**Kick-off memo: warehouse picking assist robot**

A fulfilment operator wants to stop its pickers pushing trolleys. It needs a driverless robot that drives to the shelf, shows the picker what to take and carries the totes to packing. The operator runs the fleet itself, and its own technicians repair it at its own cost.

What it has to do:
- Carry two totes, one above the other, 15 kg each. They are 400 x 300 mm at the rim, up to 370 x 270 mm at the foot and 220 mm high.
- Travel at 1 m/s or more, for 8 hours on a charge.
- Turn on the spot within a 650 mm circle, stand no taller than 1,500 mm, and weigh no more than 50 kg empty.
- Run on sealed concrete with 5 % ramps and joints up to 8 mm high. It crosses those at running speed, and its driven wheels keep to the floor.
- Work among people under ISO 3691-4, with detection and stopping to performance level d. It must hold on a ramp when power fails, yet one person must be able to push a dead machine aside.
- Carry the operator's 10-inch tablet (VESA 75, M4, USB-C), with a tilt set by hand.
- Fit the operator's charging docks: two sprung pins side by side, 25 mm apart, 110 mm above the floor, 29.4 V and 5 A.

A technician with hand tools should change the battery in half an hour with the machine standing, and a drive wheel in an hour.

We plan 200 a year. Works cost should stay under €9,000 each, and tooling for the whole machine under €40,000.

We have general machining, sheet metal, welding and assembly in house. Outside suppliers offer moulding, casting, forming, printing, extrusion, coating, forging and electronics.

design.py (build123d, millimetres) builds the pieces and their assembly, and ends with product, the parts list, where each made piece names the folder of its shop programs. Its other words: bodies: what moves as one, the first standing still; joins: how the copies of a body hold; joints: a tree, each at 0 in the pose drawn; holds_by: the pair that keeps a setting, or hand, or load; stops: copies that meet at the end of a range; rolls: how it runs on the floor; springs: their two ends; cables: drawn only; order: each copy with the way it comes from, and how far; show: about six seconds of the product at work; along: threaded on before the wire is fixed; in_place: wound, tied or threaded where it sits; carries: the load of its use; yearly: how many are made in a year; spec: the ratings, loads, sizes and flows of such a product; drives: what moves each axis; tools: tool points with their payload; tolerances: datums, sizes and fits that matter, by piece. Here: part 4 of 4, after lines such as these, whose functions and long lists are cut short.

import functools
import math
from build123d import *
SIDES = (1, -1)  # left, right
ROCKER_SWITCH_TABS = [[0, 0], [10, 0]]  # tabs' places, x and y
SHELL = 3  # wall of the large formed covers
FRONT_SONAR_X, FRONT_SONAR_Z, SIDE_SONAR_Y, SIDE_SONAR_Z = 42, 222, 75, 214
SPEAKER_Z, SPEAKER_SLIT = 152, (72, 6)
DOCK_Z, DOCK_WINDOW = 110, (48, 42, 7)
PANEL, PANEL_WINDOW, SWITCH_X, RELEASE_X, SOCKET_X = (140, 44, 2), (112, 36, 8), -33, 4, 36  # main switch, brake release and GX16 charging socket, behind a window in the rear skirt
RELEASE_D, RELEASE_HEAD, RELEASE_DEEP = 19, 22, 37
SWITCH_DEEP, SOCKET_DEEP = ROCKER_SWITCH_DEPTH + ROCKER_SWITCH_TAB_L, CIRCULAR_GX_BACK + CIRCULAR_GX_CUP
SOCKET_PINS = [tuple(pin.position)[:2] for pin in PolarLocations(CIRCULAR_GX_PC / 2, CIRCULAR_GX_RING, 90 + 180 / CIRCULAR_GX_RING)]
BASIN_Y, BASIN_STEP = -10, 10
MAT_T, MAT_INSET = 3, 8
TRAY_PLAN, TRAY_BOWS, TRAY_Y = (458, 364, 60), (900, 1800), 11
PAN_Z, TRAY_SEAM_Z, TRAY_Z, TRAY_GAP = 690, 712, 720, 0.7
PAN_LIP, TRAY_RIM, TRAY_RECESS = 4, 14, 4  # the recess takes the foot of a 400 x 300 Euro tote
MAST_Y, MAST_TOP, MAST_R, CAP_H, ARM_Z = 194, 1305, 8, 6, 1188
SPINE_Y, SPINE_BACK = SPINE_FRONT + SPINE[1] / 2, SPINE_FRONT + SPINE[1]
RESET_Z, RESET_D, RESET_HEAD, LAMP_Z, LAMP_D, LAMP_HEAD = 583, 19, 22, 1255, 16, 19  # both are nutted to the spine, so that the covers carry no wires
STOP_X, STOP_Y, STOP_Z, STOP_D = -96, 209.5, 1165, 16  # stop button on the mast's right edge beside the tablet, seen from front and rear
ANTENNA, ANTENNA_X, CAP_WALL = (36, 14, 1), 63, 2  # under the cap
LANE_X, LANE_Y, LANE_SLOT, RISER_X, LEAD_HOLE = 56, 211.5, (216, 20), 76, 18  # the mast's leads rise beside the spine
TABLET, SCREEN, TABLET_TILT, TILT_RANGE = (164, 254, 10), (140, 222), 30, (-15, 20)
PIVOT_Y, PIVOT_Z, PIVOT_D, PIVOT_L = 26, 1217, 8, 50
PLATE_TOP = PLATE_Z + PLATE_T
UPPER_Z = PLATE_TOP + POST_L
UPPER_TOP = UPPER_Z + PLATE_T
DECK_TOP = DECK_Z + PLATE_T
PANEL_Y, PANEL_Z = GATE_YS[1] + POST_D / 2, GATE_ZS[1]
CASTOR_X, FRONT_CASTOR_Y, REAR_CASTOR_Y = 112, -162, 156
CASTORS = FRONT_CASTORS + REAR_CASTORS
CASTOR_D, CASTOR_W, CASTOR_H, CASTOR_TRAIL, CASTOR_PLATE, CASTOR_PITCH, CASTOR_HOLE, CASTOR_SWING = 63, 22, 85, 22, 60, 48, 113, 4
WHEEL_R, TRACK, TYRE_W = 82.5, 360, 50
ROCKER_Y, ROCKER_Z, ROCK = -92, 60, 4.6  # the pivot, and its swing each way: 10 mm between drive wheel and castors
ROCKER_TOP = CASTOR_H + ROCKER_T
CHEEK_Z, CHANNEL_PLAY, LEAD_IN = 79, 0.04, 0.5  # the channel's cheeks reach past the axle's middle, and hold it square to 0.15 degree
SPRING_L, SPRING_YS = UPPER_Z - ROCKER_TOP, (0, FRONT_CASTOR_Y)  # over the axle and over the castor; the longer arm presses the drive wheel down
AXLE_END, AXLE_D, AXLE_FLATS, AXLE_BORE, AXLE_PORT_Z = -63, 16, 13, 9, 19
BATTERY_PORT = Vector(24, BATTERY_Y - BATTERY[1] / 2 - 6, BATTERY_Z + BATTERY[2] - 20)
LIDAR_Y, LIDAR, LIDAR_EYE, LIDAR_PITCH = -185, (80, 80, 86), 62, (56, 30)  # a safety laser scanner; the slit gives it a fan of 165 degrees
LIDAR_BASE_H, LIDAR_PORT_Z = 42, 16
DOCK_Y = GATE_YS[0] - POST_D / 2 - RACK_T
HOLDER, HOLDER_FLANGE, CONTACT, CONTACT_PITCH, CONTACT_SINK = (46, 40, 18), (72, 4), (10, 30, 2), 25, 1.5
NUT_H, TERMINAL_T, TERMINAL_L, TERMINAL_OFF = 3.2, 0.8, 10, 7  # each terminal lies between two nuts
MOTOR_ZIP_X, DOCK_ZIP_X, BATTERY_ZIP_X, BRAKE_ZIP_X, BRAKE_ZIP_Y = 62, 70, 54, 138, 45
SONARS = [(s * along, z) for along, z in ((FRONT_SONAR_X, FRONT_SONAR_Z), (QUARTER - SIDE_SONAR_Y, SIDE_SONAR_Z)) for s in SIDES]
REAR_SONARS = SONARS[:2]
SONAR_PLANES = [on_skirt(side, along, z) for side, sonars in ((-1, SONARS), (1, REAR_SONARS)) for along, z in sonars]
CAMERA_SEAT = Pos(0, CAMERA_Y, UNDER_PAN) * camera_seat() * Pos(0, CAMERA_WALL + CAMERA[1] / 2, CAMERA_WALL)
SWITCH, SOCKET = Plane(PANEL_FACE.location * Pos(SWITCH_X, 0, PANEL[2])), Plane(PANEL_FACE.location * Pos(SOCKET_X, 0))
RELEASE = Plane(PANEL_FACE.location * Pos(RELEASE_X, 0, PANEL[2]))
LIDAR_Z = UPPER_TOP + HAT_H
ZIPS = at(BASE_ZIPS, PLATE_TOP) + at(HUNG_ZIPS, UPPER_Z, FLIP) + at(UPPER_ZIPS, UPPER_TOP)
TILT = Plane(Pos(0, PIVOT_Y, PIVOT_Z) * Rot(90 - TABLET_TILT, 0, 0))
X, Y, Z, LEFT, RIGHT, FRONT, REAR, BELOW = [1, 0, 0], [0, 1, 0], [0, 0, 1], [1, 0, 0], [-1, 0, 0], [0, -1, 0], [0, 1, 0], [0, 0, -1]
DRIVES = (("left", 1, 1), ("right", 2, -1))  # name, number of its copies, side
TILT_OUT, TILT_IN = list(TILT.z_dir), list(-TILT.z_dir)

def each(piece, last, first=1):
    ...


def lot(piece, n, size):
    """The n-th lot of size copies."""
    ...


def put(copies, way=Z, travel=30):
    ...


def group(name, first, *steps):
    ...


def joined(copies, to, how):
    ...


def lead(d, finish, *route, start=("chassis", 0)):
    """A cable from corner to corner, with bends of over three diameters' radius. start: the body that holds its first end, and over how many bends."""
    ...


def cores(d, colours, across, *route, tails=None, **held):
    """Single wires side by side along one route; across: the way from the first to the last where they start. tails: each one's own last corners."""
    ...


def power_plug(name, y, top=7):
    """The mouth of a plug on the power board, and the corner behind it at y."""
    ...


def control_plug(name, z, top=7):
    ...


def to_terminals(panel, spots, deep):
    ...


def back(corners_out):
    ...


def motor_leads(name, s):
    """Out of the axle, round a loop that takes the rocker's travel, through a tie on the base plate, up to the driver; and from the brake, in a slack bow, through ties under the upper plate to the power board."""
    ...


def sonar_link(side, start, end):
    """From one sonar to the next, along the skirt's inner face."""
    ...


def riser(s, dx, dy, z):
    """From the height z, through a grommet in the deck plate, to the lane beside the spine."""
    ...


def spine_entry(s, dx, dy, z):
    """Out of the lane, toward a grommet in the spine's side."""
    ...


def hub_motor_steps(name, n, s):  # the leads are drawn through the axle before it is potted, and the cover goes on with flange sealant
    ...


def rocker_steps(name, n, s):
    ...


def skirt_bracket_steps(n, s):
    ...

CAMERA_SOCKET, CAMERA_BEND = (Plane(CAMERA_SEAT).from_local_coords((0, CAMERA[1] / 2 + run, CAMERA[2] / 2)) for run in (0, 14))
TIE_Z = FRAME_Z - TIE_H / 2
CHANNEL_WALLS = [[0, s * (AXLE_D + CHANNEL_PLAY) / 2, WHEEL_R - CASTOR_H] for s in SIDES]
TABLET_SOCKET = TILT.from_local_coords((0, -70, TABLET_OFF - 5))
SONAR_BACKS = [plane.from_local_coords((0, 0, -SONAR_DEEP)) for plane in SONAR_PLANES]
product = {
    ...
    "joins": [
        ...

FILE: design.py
        *[join for k, (cover, n) in enumerate(((cover, n) for cover in ("Left", "Right") for n in (1, 2)), 5) for to in (f"Strut core-{n}", f"{cover} strut cover-{n}")
          for join in joined(lot("Cover grip", k, 2), to, "glue")],
        ["Stop pin-1", "Tablet arm-1", "press"], ["Lead liner-1", "Tray tie-1", "glue"], ["Lead liner-2", "Tablet arm-1", "glue"],
    ],
    "joints": [
        *[joint for name, n, s in DRIVES for joint in (
            {"name": f"{name} rocker", "type": "hinge", "on": "chassis", "moves": f"{name} rocker", "at": [s * CASTOR_X, ROCKER_Y, ROCKER_Z], "axis": X, "range": [-ROCK, ROCK], "holds_by": "load"},
            {"name": f"{name} wheel", "type": "hinge", "on": f"{name} rocker", "moves": f"{name} wheel", "at": [s * TRACK / 2, 0, WHEEL_R], "axis": X})],
        *[joint for n, ((x, y), on_body) in enumerate(zip(CASTORS, ("left rocker", "right rocker", "chassis", "chassis")), 1) for joint in (
            {"name": f"castor swivel {n}", "type": "hinge", "on": on_body, "moves": f"castor fork {n}", "at": [x, y, CASTOR_H - 8], "axis": Z},
            {"name": f"castor wheel {n}", "type": "hinge", "on": f"castor fork {n}", "moves": f"castor wheel {n}", "at": [x, y + CASTOR_TRAIL, CASTOR_D / 2], "axis": X})],
        {"name": "tablet tilt", "type": "hinge", "on": "chassis", "moves": "tablet", "at": [0, PIVOT_Y, PIVOT_Z], "axis": X, "range": list(TILT_RANGE), "holds_by": ["Friction washer-1", "Tablet bracket-1"]},
    ],
    "stops": [
        *[{"joint": f"{name} rocker", "at": way * ROCK, "between": [f"Rocker-{n}", buffer]} for name, n, s in DRIVES for way, buffer in zip(SIDES, lot("Buffer", n, 2))],
        *[{"joint": "tablet tilt", "at": end, "between": ["Tablet bracket-1", "Stop pin-1"]} for end in TILT_RANGE],
    ],
    "springs": [{"copy": spring, "from": [f"{name} rocker", [s * CASTOR_X, y, ROCKER_TOP]], "to": ["chassis", [s * CASTOR_X, y, UPPER_Z]]}
                for name, n, s in DRIVES for spring, y in zip(lot("Rocker spring", n, 2), SPRING_YS)],
    "tolerances": {
        "Rocker": {"general": "ISO 2768-mK", "datums": [[0, 0, WHEEL_R + AXLE_FLATS / 2 - CASTOR_H], CHANNEL_WALLS[0]],
                   "features": [*({"at": wall, "place": CHANNEL_PLAY / 2} for wall in CHANNEL_WALLS), {"at": [0, ROCKER_Y, ROCKER_Z - CASTOR_H], "size": "H7", "position": 0.05}]},
        "Axle": {"general": "ISO 2768-mK", "features": [{"at": [AXLE_D / 2, 0, CASTOR_X - (TRACK - TYRE_W) / 2], "size": "h7"}]},
    },
    "drives": [{"joint": f"{name} wheel", "by": [f"Stator-{n}", f"Magnet ring-{n}"], "rated": 5, "peak": 12, "speed": 834, "brake": True} for name, n, s in DRIVES],
    "rolls": {"along": FRONT, "wheels": [[f"{name} wheel", f"Tyre-{n}"] for name, n, s in DRIVES] + [[f"castor wheel {n}", f"Castor wheel-{n}"] for n in range(1, 5)]},
    "tools": [{"on": "Tray-1", "at": [0, TRAY_Y, TRAY_Z - TRAY_RECESS], "payload_kg": 15}, {"on": "Deck mat-1", "at": [0, BASIN_Y, DECK_TOP + SHELL + MAT_T], "payload_kg": 15}],
    "carries": [{"on": ["Tray-1"], "newtons": 150}, {"on": ["Deck mat-1"], "newtons": 150}],

    # Supply rails
    #   25.9 V from the battery, 22 A peak, behind the power board's 30 A fuse.
    #   Charging, 29.4 V 5 A: the dock's contacts through a relay, a 7 A fuse and a diode; the socket through a 7 A fuse and a diode. The control board reads both inlets, and so finds a shorted diode or a welded relay.
    #   25.9 V behind a 5 A fuse and the main switch, 2 A: the two converters, the driver's logic (so that the encoders count through a stop), and behind 1 A the safety relay and, through it, the scanner.
    #   25.9 V behind a 3 A fuse, 1.3 A while the brakes pull in: through the brake release button to the safety relay's two outputs.
    #   25.9 V motor rail, 20 A peak: two relays in series, each with its coil on one output of the safety relay. The first output also precharges the rail through 47 ohms; the second feeds the brakes.
    #   12 V, 2.8 A of 5 from the power board: computer, router.   5 V, 0.5 A: control board, sonars, lamp.   5 V by USB from the computer: tablet, depth camera.
    # Stop circuit (yellow leads), which needs neither computer nor control board
    #   The safety relay reads the scanner's two OSSD outputs, the stop button's two NC contacts, the safety edge (black lead), and from the driver each wheel's encoder and Hall signals.
    #   It picks the scanner's protective field by speed: 1.2 m ahead at 1.2 m/s, for 0.18 m of reaction, 0.6 m of braking, 0.1 m of scanner error and 0.3 m to spare; 0.25 m at 0.3 m/s.
    #   Scanner or stop button: it calls the driver's quick stop, 1.2 m/s2, watches the speed fall, and then opens the motor rail and closes both brakes; at once, if the speed doesn't fall.
    #   The edge trips it at once, and so does a speed over 1.3 m/s, a turn over 60 degrees a second, or over 0.1 m/s backward or in the docking field, where only the edge guards.
    #   It restarts two seconds after the scanner's field is clear; after any other stop it stays off until the reset button (grey lead) is pressed.
    #   The control board works a switch in the return of each coil, and one in that of the brakes, so that camera, sonars or a lost computer stop the robot too.
    #   Before each start it reads both outputs, the brakes' switch, the precharged rail and the point between the relays, which is dead unless a contact has welded.
    #   A plug in the charging socket pulls the white wire to minus, which holds both motor relays off and both brakes closed whatever the control board commands.
    # Brake release (orange lead to the rear panel)
    #   The latched button takes the feed from the safety relay's outputs, so that the motors are cut, and puts both brakes straight across the battery.
    #   It works with the main switch off, the stop pressed or the boards' logic dead; with a flat pack, the charger in the socket feeds it.
    # Drivers and inputs
    #   Each hub motor: its channel of the servo driver (30 A peak), by the yellow, green and blue phase wires through the hollow axle. Its encoder and Hall sensors: the grey lead beside them.
    #   Each brake: the power board, by an orange lead. Service braking is regenerative at 1.2 m/s2, into the battery or the driver's brake resistor. There are no fans.
    #   Control board: CAN to the driver and the battery's BMS, RS485 to a chain of four sonars in the front skirt and one of two in the rear, status lamp, USB to the computer, two leads to the power board.
    #   Computer: Ethernet to scanner and router, USB to camera and tablet, audio to the speaker. Router: two antennas under the mast's cap.
    # Each skirt, and the dock bracket, has a loop in its leads that lets it stand clear.
    # Each signal and supply lead has several cores in one sheath, and ends in a keyed plug; the switch's and the socket's wires end in push-on receptacles and solder cups
    "cables": [
        *[cable for name, n, s in DRIVES for cable in motor_leads(name, s)],
        *cores(3.5, ("red", "black"), X, *power_plug("battery", 135, 15), (BATTERY_ZIP_X, 160, 110), (BATTERY_ZIP_X, 160, 176), (BATTERY_ZIP_X, 110, UPPER_Z - 2), (BATTERY_ZIP_X, -140, UPPER_Z - 2),
               (BATTERY_ZIP_X, -165, 172), (BATTERY_ZIP_X, -208, 172), (BATTERY_PORT.X + 6, -208, BATTERY_PORT.Z), BATTERY_PORT + (6, 0, 0)),
        *cores(2.2, ("red", "red"), X, *power_plug("switch", 165, 10), (28, 180, PANEL_Z), tails=to_terminals(SWITCH, ROCKER_SWITCH_TABS[::-1], SWITCH_DEEP)),
        *cores(3.5, ("black", "red"), X, *power_plug("motor", 142, 15), (-105, 142, 110), (-105, 67, 153), (-70, 67, 153)),
        lead(3, "red", *power_plug("logic", 116), (-62, 116, 182), (-62, 50, 182), (-15, 45, 180), (-15, 67, 180), (-15, 67, 164.5)),
        *cores(2.5, ("white", "black", "red"), X, *power_plug("socket", 135, 10), (30, 160, 105), (-SOCKET_X, 180, 105), (-SOCKET_X, 184, PANEL_Z), (-SOCKET_X, 196, PANEL_Z), tails=to_terminals(SOCKET, SOCKET_PINS[::2] + SOCKET_PINS[1::2], SOCKET_DEEP)),
        lead(5, "orange", *power_plug("release", 120), (10, 165, 143), *to_terminals(RELEASE, [(0, 0)], RELEASE_DEEP)[0]),
        *[lead(3.5, colour, (s * CONTACT_PITCH / 2, DOCK_Y + NUT_H + TERMINAL_L, DOCK_Z + TERMINAL_OFF), (s * CONTACT_PITCH / 2, y, DOCK_Z + TERMINAL_OFF), (x, y, z), (x, -110, z),
               (x, -110, 152), (x, -185, 152), (x, -185, UPPER_Z - 2), (x, drop, UPPER_Z - 2), *(Vector(corner) + (0, 0, s * 2.5) for corner in back(power_plug("dock", drop, 11))))
          for s, x, y, z, drop, colour in ((1, DOCK_ZIP_X + 2.5, -200, 120, 130, "red"), (-1, DOCK_ZIP_X - 2.5, -195, 126, 138, "black"))],
        lead(3, "white", (-40, 67, 164.5), (-40, 67, 179), (-40, 134, 179.5), (-20, 134, 42), (-15, 151, 42)),
        lead(4, "yellow", *power_plug("safety", 149), (-2, 149, 208), (-10, 122, 208), (-10, 105, 208)),
        lead(3, "black", (0, 235.5, PLATE_TOP), (0, 235.5, 60), (-30, 200, 80), (-4, 160, 90), (-4, 160, 208), (26, 168, 208), (26, 135, 208), (18, 118, 208), (18, 105, 208)),
        lead(4, "black", *power_plug("computer", 138, 13), (-1, 138, 252), (-38, 80, 252), (-33, 15, 252), (-33, 15, 210), (-33, -12, 210)),
        lead(5, "yellow", (LIDAR[0] / 2 + 4, LIDAR_Y, LIDAR_Z + LIDAR_PORT_Z), (70, LIDAR_Y, LIDAR_Z + LIDAR_PORT_Z), (70, -145, 258), (22, 40, 258), (22, 74, 258), (22, 74, 236)),
        lead(4, "yellow", (15, 67, 164.5), (15, 67, 179), (15, 106, 179), (-9, 120, 173), (-9, 142, 173), (-9, 142, 222), (-10, 105, 222)),
        lead(3, "black", *power_plug("router", 124), (-12, 150, 164), (-12, 150, 205), (-80, 155, 203), (-80, 133, 203)),
        lead(5, "black", *power_plug("control", 120), (7, 142, 164), (7, 142, 232), *back(control_plug("power", 232))),
        lead(4, "black", *power_plug("charging", 122, 6), (26, 150, 158), (3, 150, 158), (3, 150, 257), *back(control_plug("charging", 257, 6))),
        lead(3, "violet", (40, 67, 164.5), (40, 67, 179), (40, 120, 179), (12, 150, 172), (12, 150, 240), *back(control_plug("driver", 240))),
        lead(3, "violet", BATTERY_PORT - (8, 0, 0), (16, -204, BATTERY_PORT.Z), (16, -204, 175), (46, -185, 176), (46, 40, 176), (46, 75, 180), (46, 110, 180), (30, 160, 170), (7, 158, 170), (7, 158, 248), *back(control_plug("battery", 248))),
        lead(3, "grey", *control_plug("front sonars", 228), (150, 50, 228), (150, 30, UPPER_TOP + 2), (150, -10, UPPER_TOP + 2), (135, -170, 195), (165, -150, 205), (165, -35, 205), (187, -35, SIDE_SONAR_Z),
             (187, -70, SIDE_SONAR_Z), SONAR_BACKS[2]),
        *[sonar_link(-1, SONARS[a], SONARS[b]) for a, b in ((2, 0), (0, 1), (1, 3))],
        lead(3, "grey", *control_plug("rear sonars", 228), (135, 146, 228), (135, 146, UPPER_TOP + 2), (135, 186, UPPER_TOP + 2), (-50, 186, 195), (-50, 208, SIDE_SONAR_Z), (41, 208, FRONT_SONAR_Z), SONAR_BACKS[5]),
        sonar_link(1, *REAR_SONARS),
        lead(4, "black", *control_plug("usb", 221), (62, 20, 221), (33, 10, 210), (33, -12, 210)),
        lead(5, "blue", (-85, 57, 203), (-85, 35, 203), (-55, 10, 210), (-55, -12, 210)),
        lead(5, "blue", (-55, -128, 210), (-55, -145, 210), (-75, LIDAR_Y, LIDAR_Z + LIDAR_PORT_Z), (-LIDAR[0] / 2 - 4, LIDAR_Y, LIDAR_Z + LIDAR_PORT_Z)),
        lead(3, "white", (0, -233, SPEAKER_Z + 13), (0, -233, 177), (0, -200, 177), (-55, -195, 177), (-55, -195, 125), (-55, -160, 125), (-55, -160, 176), (0, -155, 176), (0, -155, 203),
             (55, -152, 210), (55, -128, 210)),
        lead(4, "yellow", (-14, 74, 236), (-14, 74, 270), (-45, LANE_Y + 3, 270), *riser(-1, 3, 3, 270), (-LANE_X - 5, LANE_Y + 4, 520), (-LANE_X - 5, LANE_Y + 4, 1015), (-LANE_X, 221, 1050), (-LANE_X, 221, STOP_Z), (STOP_X + 20, STOP_Y + 3, STOP_Z)),
        lead(3, "grey", (4, 74, 236), (4, 74, 280), *riser(-1, -3, 0, 280), *spine_entry(-1, -3, 0, RESET_Z), (-8, SPINE_Y, RESET_Z)),
        lead(2.5, "black", (-105, 133, 203), (-105, 160, 203), (-105, 160, 250), *riser(-1, 3, -3, 250), (-LANE_X - 3, LANE_Y - 3, 1015), (-50, 199, 1050), (-50, 199, STOP_Z + 40), (-ANTENNA_X, STOP_Y, STOP_Z + 90),
             (-ANTENNA_X, STOP_Y, MAST_TOP - CAP_WALL - 4)),
        lead(4, "black", (-11, -12, 210), (-11, 12, 210), (-11, 12, 275), (50, 150, 275), *riser(1, -3, 3, 275), *spine_entry(1, -3, 3, 670), (0, 219, 670), (0, 219, TIE_Z), (0, -62, TIE_Z), CAMERA_BEND, CAMERA_SOCKET),
        lead(4, "black", TABLET_SOCKET, TABLET_SOCKET - TILT.z_dir * 35, (0, 70, 1150), (0, 130, ARM_Z), (0, 217, ARM_Z), *back(spine_entry(1, -3, -3, ARM_Z)), *back(riser(1, -3, -3, 283)),
             (11, 12, 283), (11, 12, 210), (11, -12, 210), start=("tablet", 0)),
        lead(3, "grey", *control_plug("lamp", 266), *riser(1, 3, 3, 266), (LANE_X + 3, LANE_Y + 3, 1100), (LANE_X + 8, LANE_Y + 6, 1150), *spine_entry(1, 8, 6, LAMP_Z), (6.5, SPINE_Y, LAMP_Z)),
        lead(2.5, "black", (-130, 133, 203), (-130, 172, 203), (-130, 172, 255), (40, 185, 255), *riser(1, 3, -3, 255), (LANE_X + 3, LANE_Y - 3, 1100), (ANTENNA_X, STOP_Y - 3, 1150), (ANTENNA_X, STOP_Y, MAST_TOP - CAP_WALL - 4)),
    ],
    "order": [
        {"put": ["Base plate-1"]}, put(each("Castor seat", 2) + each("Rocker stand", 2)), put("Battery tray-1"), put(each("Castor nut", 8), Z, 10), put(each("Stand nut", 4), BELOW, 10),
        *[step for drive in DRIVES for step in rocker_steps(*drive)],
        *[put([f"Castor {part}-{n}" for part in ("plate", "fork", "wheel")], BELOW, 100) for n in range(1, 5)], put(each("Front castor screw", 8) + each("Castor screw", 8), BELOW, 100),
        put(each("Post", 4) + each("Gate post", 4)), put(each("Base screw", 8), BELOW),
        {"put": ["Edge strip-1"], "in_place": "wound"},  # stretched onto the plate's edge, all round
        group("electronics", "Electronics bracket-1", put(each("Bracket nut", 3), Z, 10), put(each("Bracket nut", 7, 4), REAR, 10), put(each("Board standoff", 6), FRONT, 15),
              put("Motor driver-1", FRONT, 40), put(each("Driver screw", 4), FRONT, 40), put("Power board-1", REAR), put(each("Board screw", 6), REAR)),
        put("@electronics", Z, 160), put(each("Bracket screw", 3), BELOW), put("Brake resistor-1"), put(each("Resistor screw", 2)), put("Battery end pad-1", FRONT, 10), put("Battery pad-1"),
        *skirt_bracket_steps(1, 1), *skirt_bracket_steps(2, -1), put(each("Skirt bracket screw", 4)),
        group("upper floor", "Upper plate-1", put(each("Board standoff", 10, 7), BELOW, 15), put(each("Grommet", 2), Z, 15), put(each("Spacer", 8)), put(each("Spacer screw", 8), BELOW),
              put(each("Stop post", 4), BELOW), put(each("Stop post screw", 4)), put(each("Buffer", 4), BELOW)),
        put(each("Rocker spring", 4)), put("@upper floor", Z, 80), put(each("Upper screw", 12)),  # two clamps hold the upper floor down against the springs until its screws are in
        *[step for drive in DRIVES for step in hub_motor_steps(*drive)],
        put("Battery-1", FRONT, 320), {"put": ["Battery strap-1"], "in_place": "threaded"},
        *[group(f"contact {n}", f"Charging contact-{n}", put(f"Contact stud-{n}", FRONT, 35)) for n in (1, 2)],
        group("contacts", "Contact holder-1", put("@contact 1", FRONT, 35), put("@contact 2", FRONT, 35), *[put(each(piece, 2), REAR, 15) for piece in ("Contact nut", "Ring terminal", "Terminal nut")]),
        group("dock", "Dock bracket-1", put(each("Dock nut", 4), REAR, 10), put("Battery end pad-2", REAR, 10), put("@contacts", FRONT),
              put(each("Holder screw", 2), FRONT), put("Speaker-1", FRONT), put(each("Speaker screw", 2), FRONT)),
        put("@dock", FRONT, 80), put(each("Dock screw", 4), FRONT),
        group("panel", "Switch panel-1", put(["Main switch-1", "Main switch rocker-1"], REAR, 35), put("Brake release button-1", REAR, 45), put("Brake release nut-1", FRONT, 45),
              put(["Charging socket-1", "Charging socket insert-1", "Charging socket pins-1"], FRONT), put("Charging socket nut-1", REAR)),
        put("@panel", REAR, 50), put(each("Panel screw", 2), REAR),
        *skirt_bracket_steps(3, 1), *skirt_bracket_steps(4, -1), put(each("Skirt bracket screw", 8, 5)),
        put(["Computer-1", "Router-1", "Safety relay-1", "Control board-1"]), put(each("Unit screw", 12) + each("Board screw", 10, 7)),
        group("lidar", "Lidar bracket-1", put("Lidar-1"), put(each("Lidar screw", 4), BELOW, 60)), put("@lidar"), put(each("Lidar bracket screw", 4)),
        {"put": each("Cable tie", len(ZIPS)), "in_place": "tied"},
        group("deck", "Deck plate-1", put(each("Lead grommet", 2), Z, 10), put(each("Strut core", 2) + ["Mast foot-1"]), put(each("Foot screw", 8), BELOW), put("Mast spine-1", Z, 60), put(each("Spine screw", 4), REAR)),
        put("@deck"), put(each("Deck screw", 8)),
        *[group(f"{name} skirt", f"{name.title()} skirt-1", *[put(f"Sonar-{n}", list(-SONAR_PLANES[n - 1].z_dir)) for n in sonars]) for name, sonars in (("front", (1, 2, 3, 4)), ("rear", (5, 6)))],
        put("@front skirt", FRONT, 260), put("@rear skirt", REAR, 260), put(each("Skirt screw", 2) + each("Skirt screw", 6, 5), LEFT), put(each("Skirt screw", 4, 3) + each("Skirt screw", 8, 7), RIGHT),
        put("Deck cover-1", Z, 1000), put(each("Deck cover screw", 4)), put("Deck mat-1", Z, 60),
        put(each("Lead grommet", 6, 4) + each("Cable saddle", 3), LEFT, 10), put(["Lead grommet-3", *each("Cable saddle", 6, 4)], RIGHT, 10),
        put("Reset button-1", FRONT), put("Reset nut-1", REAR), put("Status lamp-1", REAR), put("Status lamp nut-1", FRONT),
        group("stop", "Stop holder-1", put(["Emergency stop button-1", "Emergency stop head-1"], RIGHT), put("Emergency stop nut-1", LEFT, 60)), put("@stop", RIGHT), put(each("Stop holder screw", 2), RIGHT),
        group("cap", "Mast cap-1", put(each("Cap insert", 2), REAR, 15), put(each("Antenna", 2), BELOW)), put("@cap"),
        put(each("Cover grip", 8), FRONT, 5), put(each("Cover grip", 12, 9), LEFT, 5), put(each("Cover grip", 16, 13), RIGHT, 5),
        put("Front mast cover-1", FRONT, 60), put(each("Left strut cover", 2), LEFT), put(each("Right strut cover", 2), RIGHT),
        group("tie", "Tray tie-1", put("Lead liner-1", REAR)), put("@tie", FRONT), put(each("Tie screw", 2), REAR, 60), put("Tray pan-1", Z, 60),
        group("tray frame", "Tray frame-1", put(each("Pan standoff", 6))), put("@tray frame", Z, 40), put(each("Frame screw", 6)),
        group("camera", "Camera pod-1", put("Depth camera-1", list(Plane(CAMERA_SEAT).z_dir), 40), put(each("Camera screw", 2), list(-Plane(CAMERA_SEAT).z_dir))), put("@camera", BELOW), put(each("Pan screw", 6), BELOW),
        group("tray", "Tray-1", put(each("Tray boss", 4), BELOW), put(each("Boss insert", 4), BELOW, 15)), put("@tray"), put(each("Tray screw", 4), BELOW),
        group("arm", "Tablet arm-1", put("Lead liner-2", REAR)), put("@arm", FRONT), put(each("Arm screw", 2), REAR, 60), put("Friction washer-1", LEFT, 10), put("Friction washer-2", RIGHT, 10), put("Stop pin-1", LEFT, 50),
        put("Tablet bracket-1", LEFT, 10), put("Tablet bracket-2", RIGHT, 10), put("Disc spring-1", LEFT, 10), put("Disc spring-2", LEFT, 10), put("Pivot screw-1", LEFT, 70),
        *[put(copy, RIGHT, 30) for copy in ("Disc spring-3", "Disc spring-4", "Pivot sleeve-1", "Pivot washer-1", "Pivot nut-1")],
        put(["Tablet-1", "Tablet screen-1"], TILT_OUT), put(each("Tablet screw", 4), TILT_IN, 15),
        put("Rear mast cover-1", REAR, 60), put(each("Mast cover screw", 6) + each("Cap screw", 2), REAR),
    ],
    "show": [
        {"light": True, "seconds": 0.3},
        {"move": {"roll": 700}, "seconds": 2},
        {"move": {"tablet tilt": TILT_RANGE[1]}, "seconds": 0.7},
        {"move": {"tablet tilt": TILT_RANGE[0]}, "seconds": 0.8},
        {"move": {"tablet tilt": 0, **{f"castor swivel {n}": 180 for n in range(1, 5)}}, "seconds": 0.7},
        {"move": {"roll": 580}, "seconds": 1.8},
    ],
    "spec": {"grams": 45000, "volts": 25.9, "watts": 67, "run_hours": 8, "mates": [["Tablet-1", "VESA 75"]]},
}
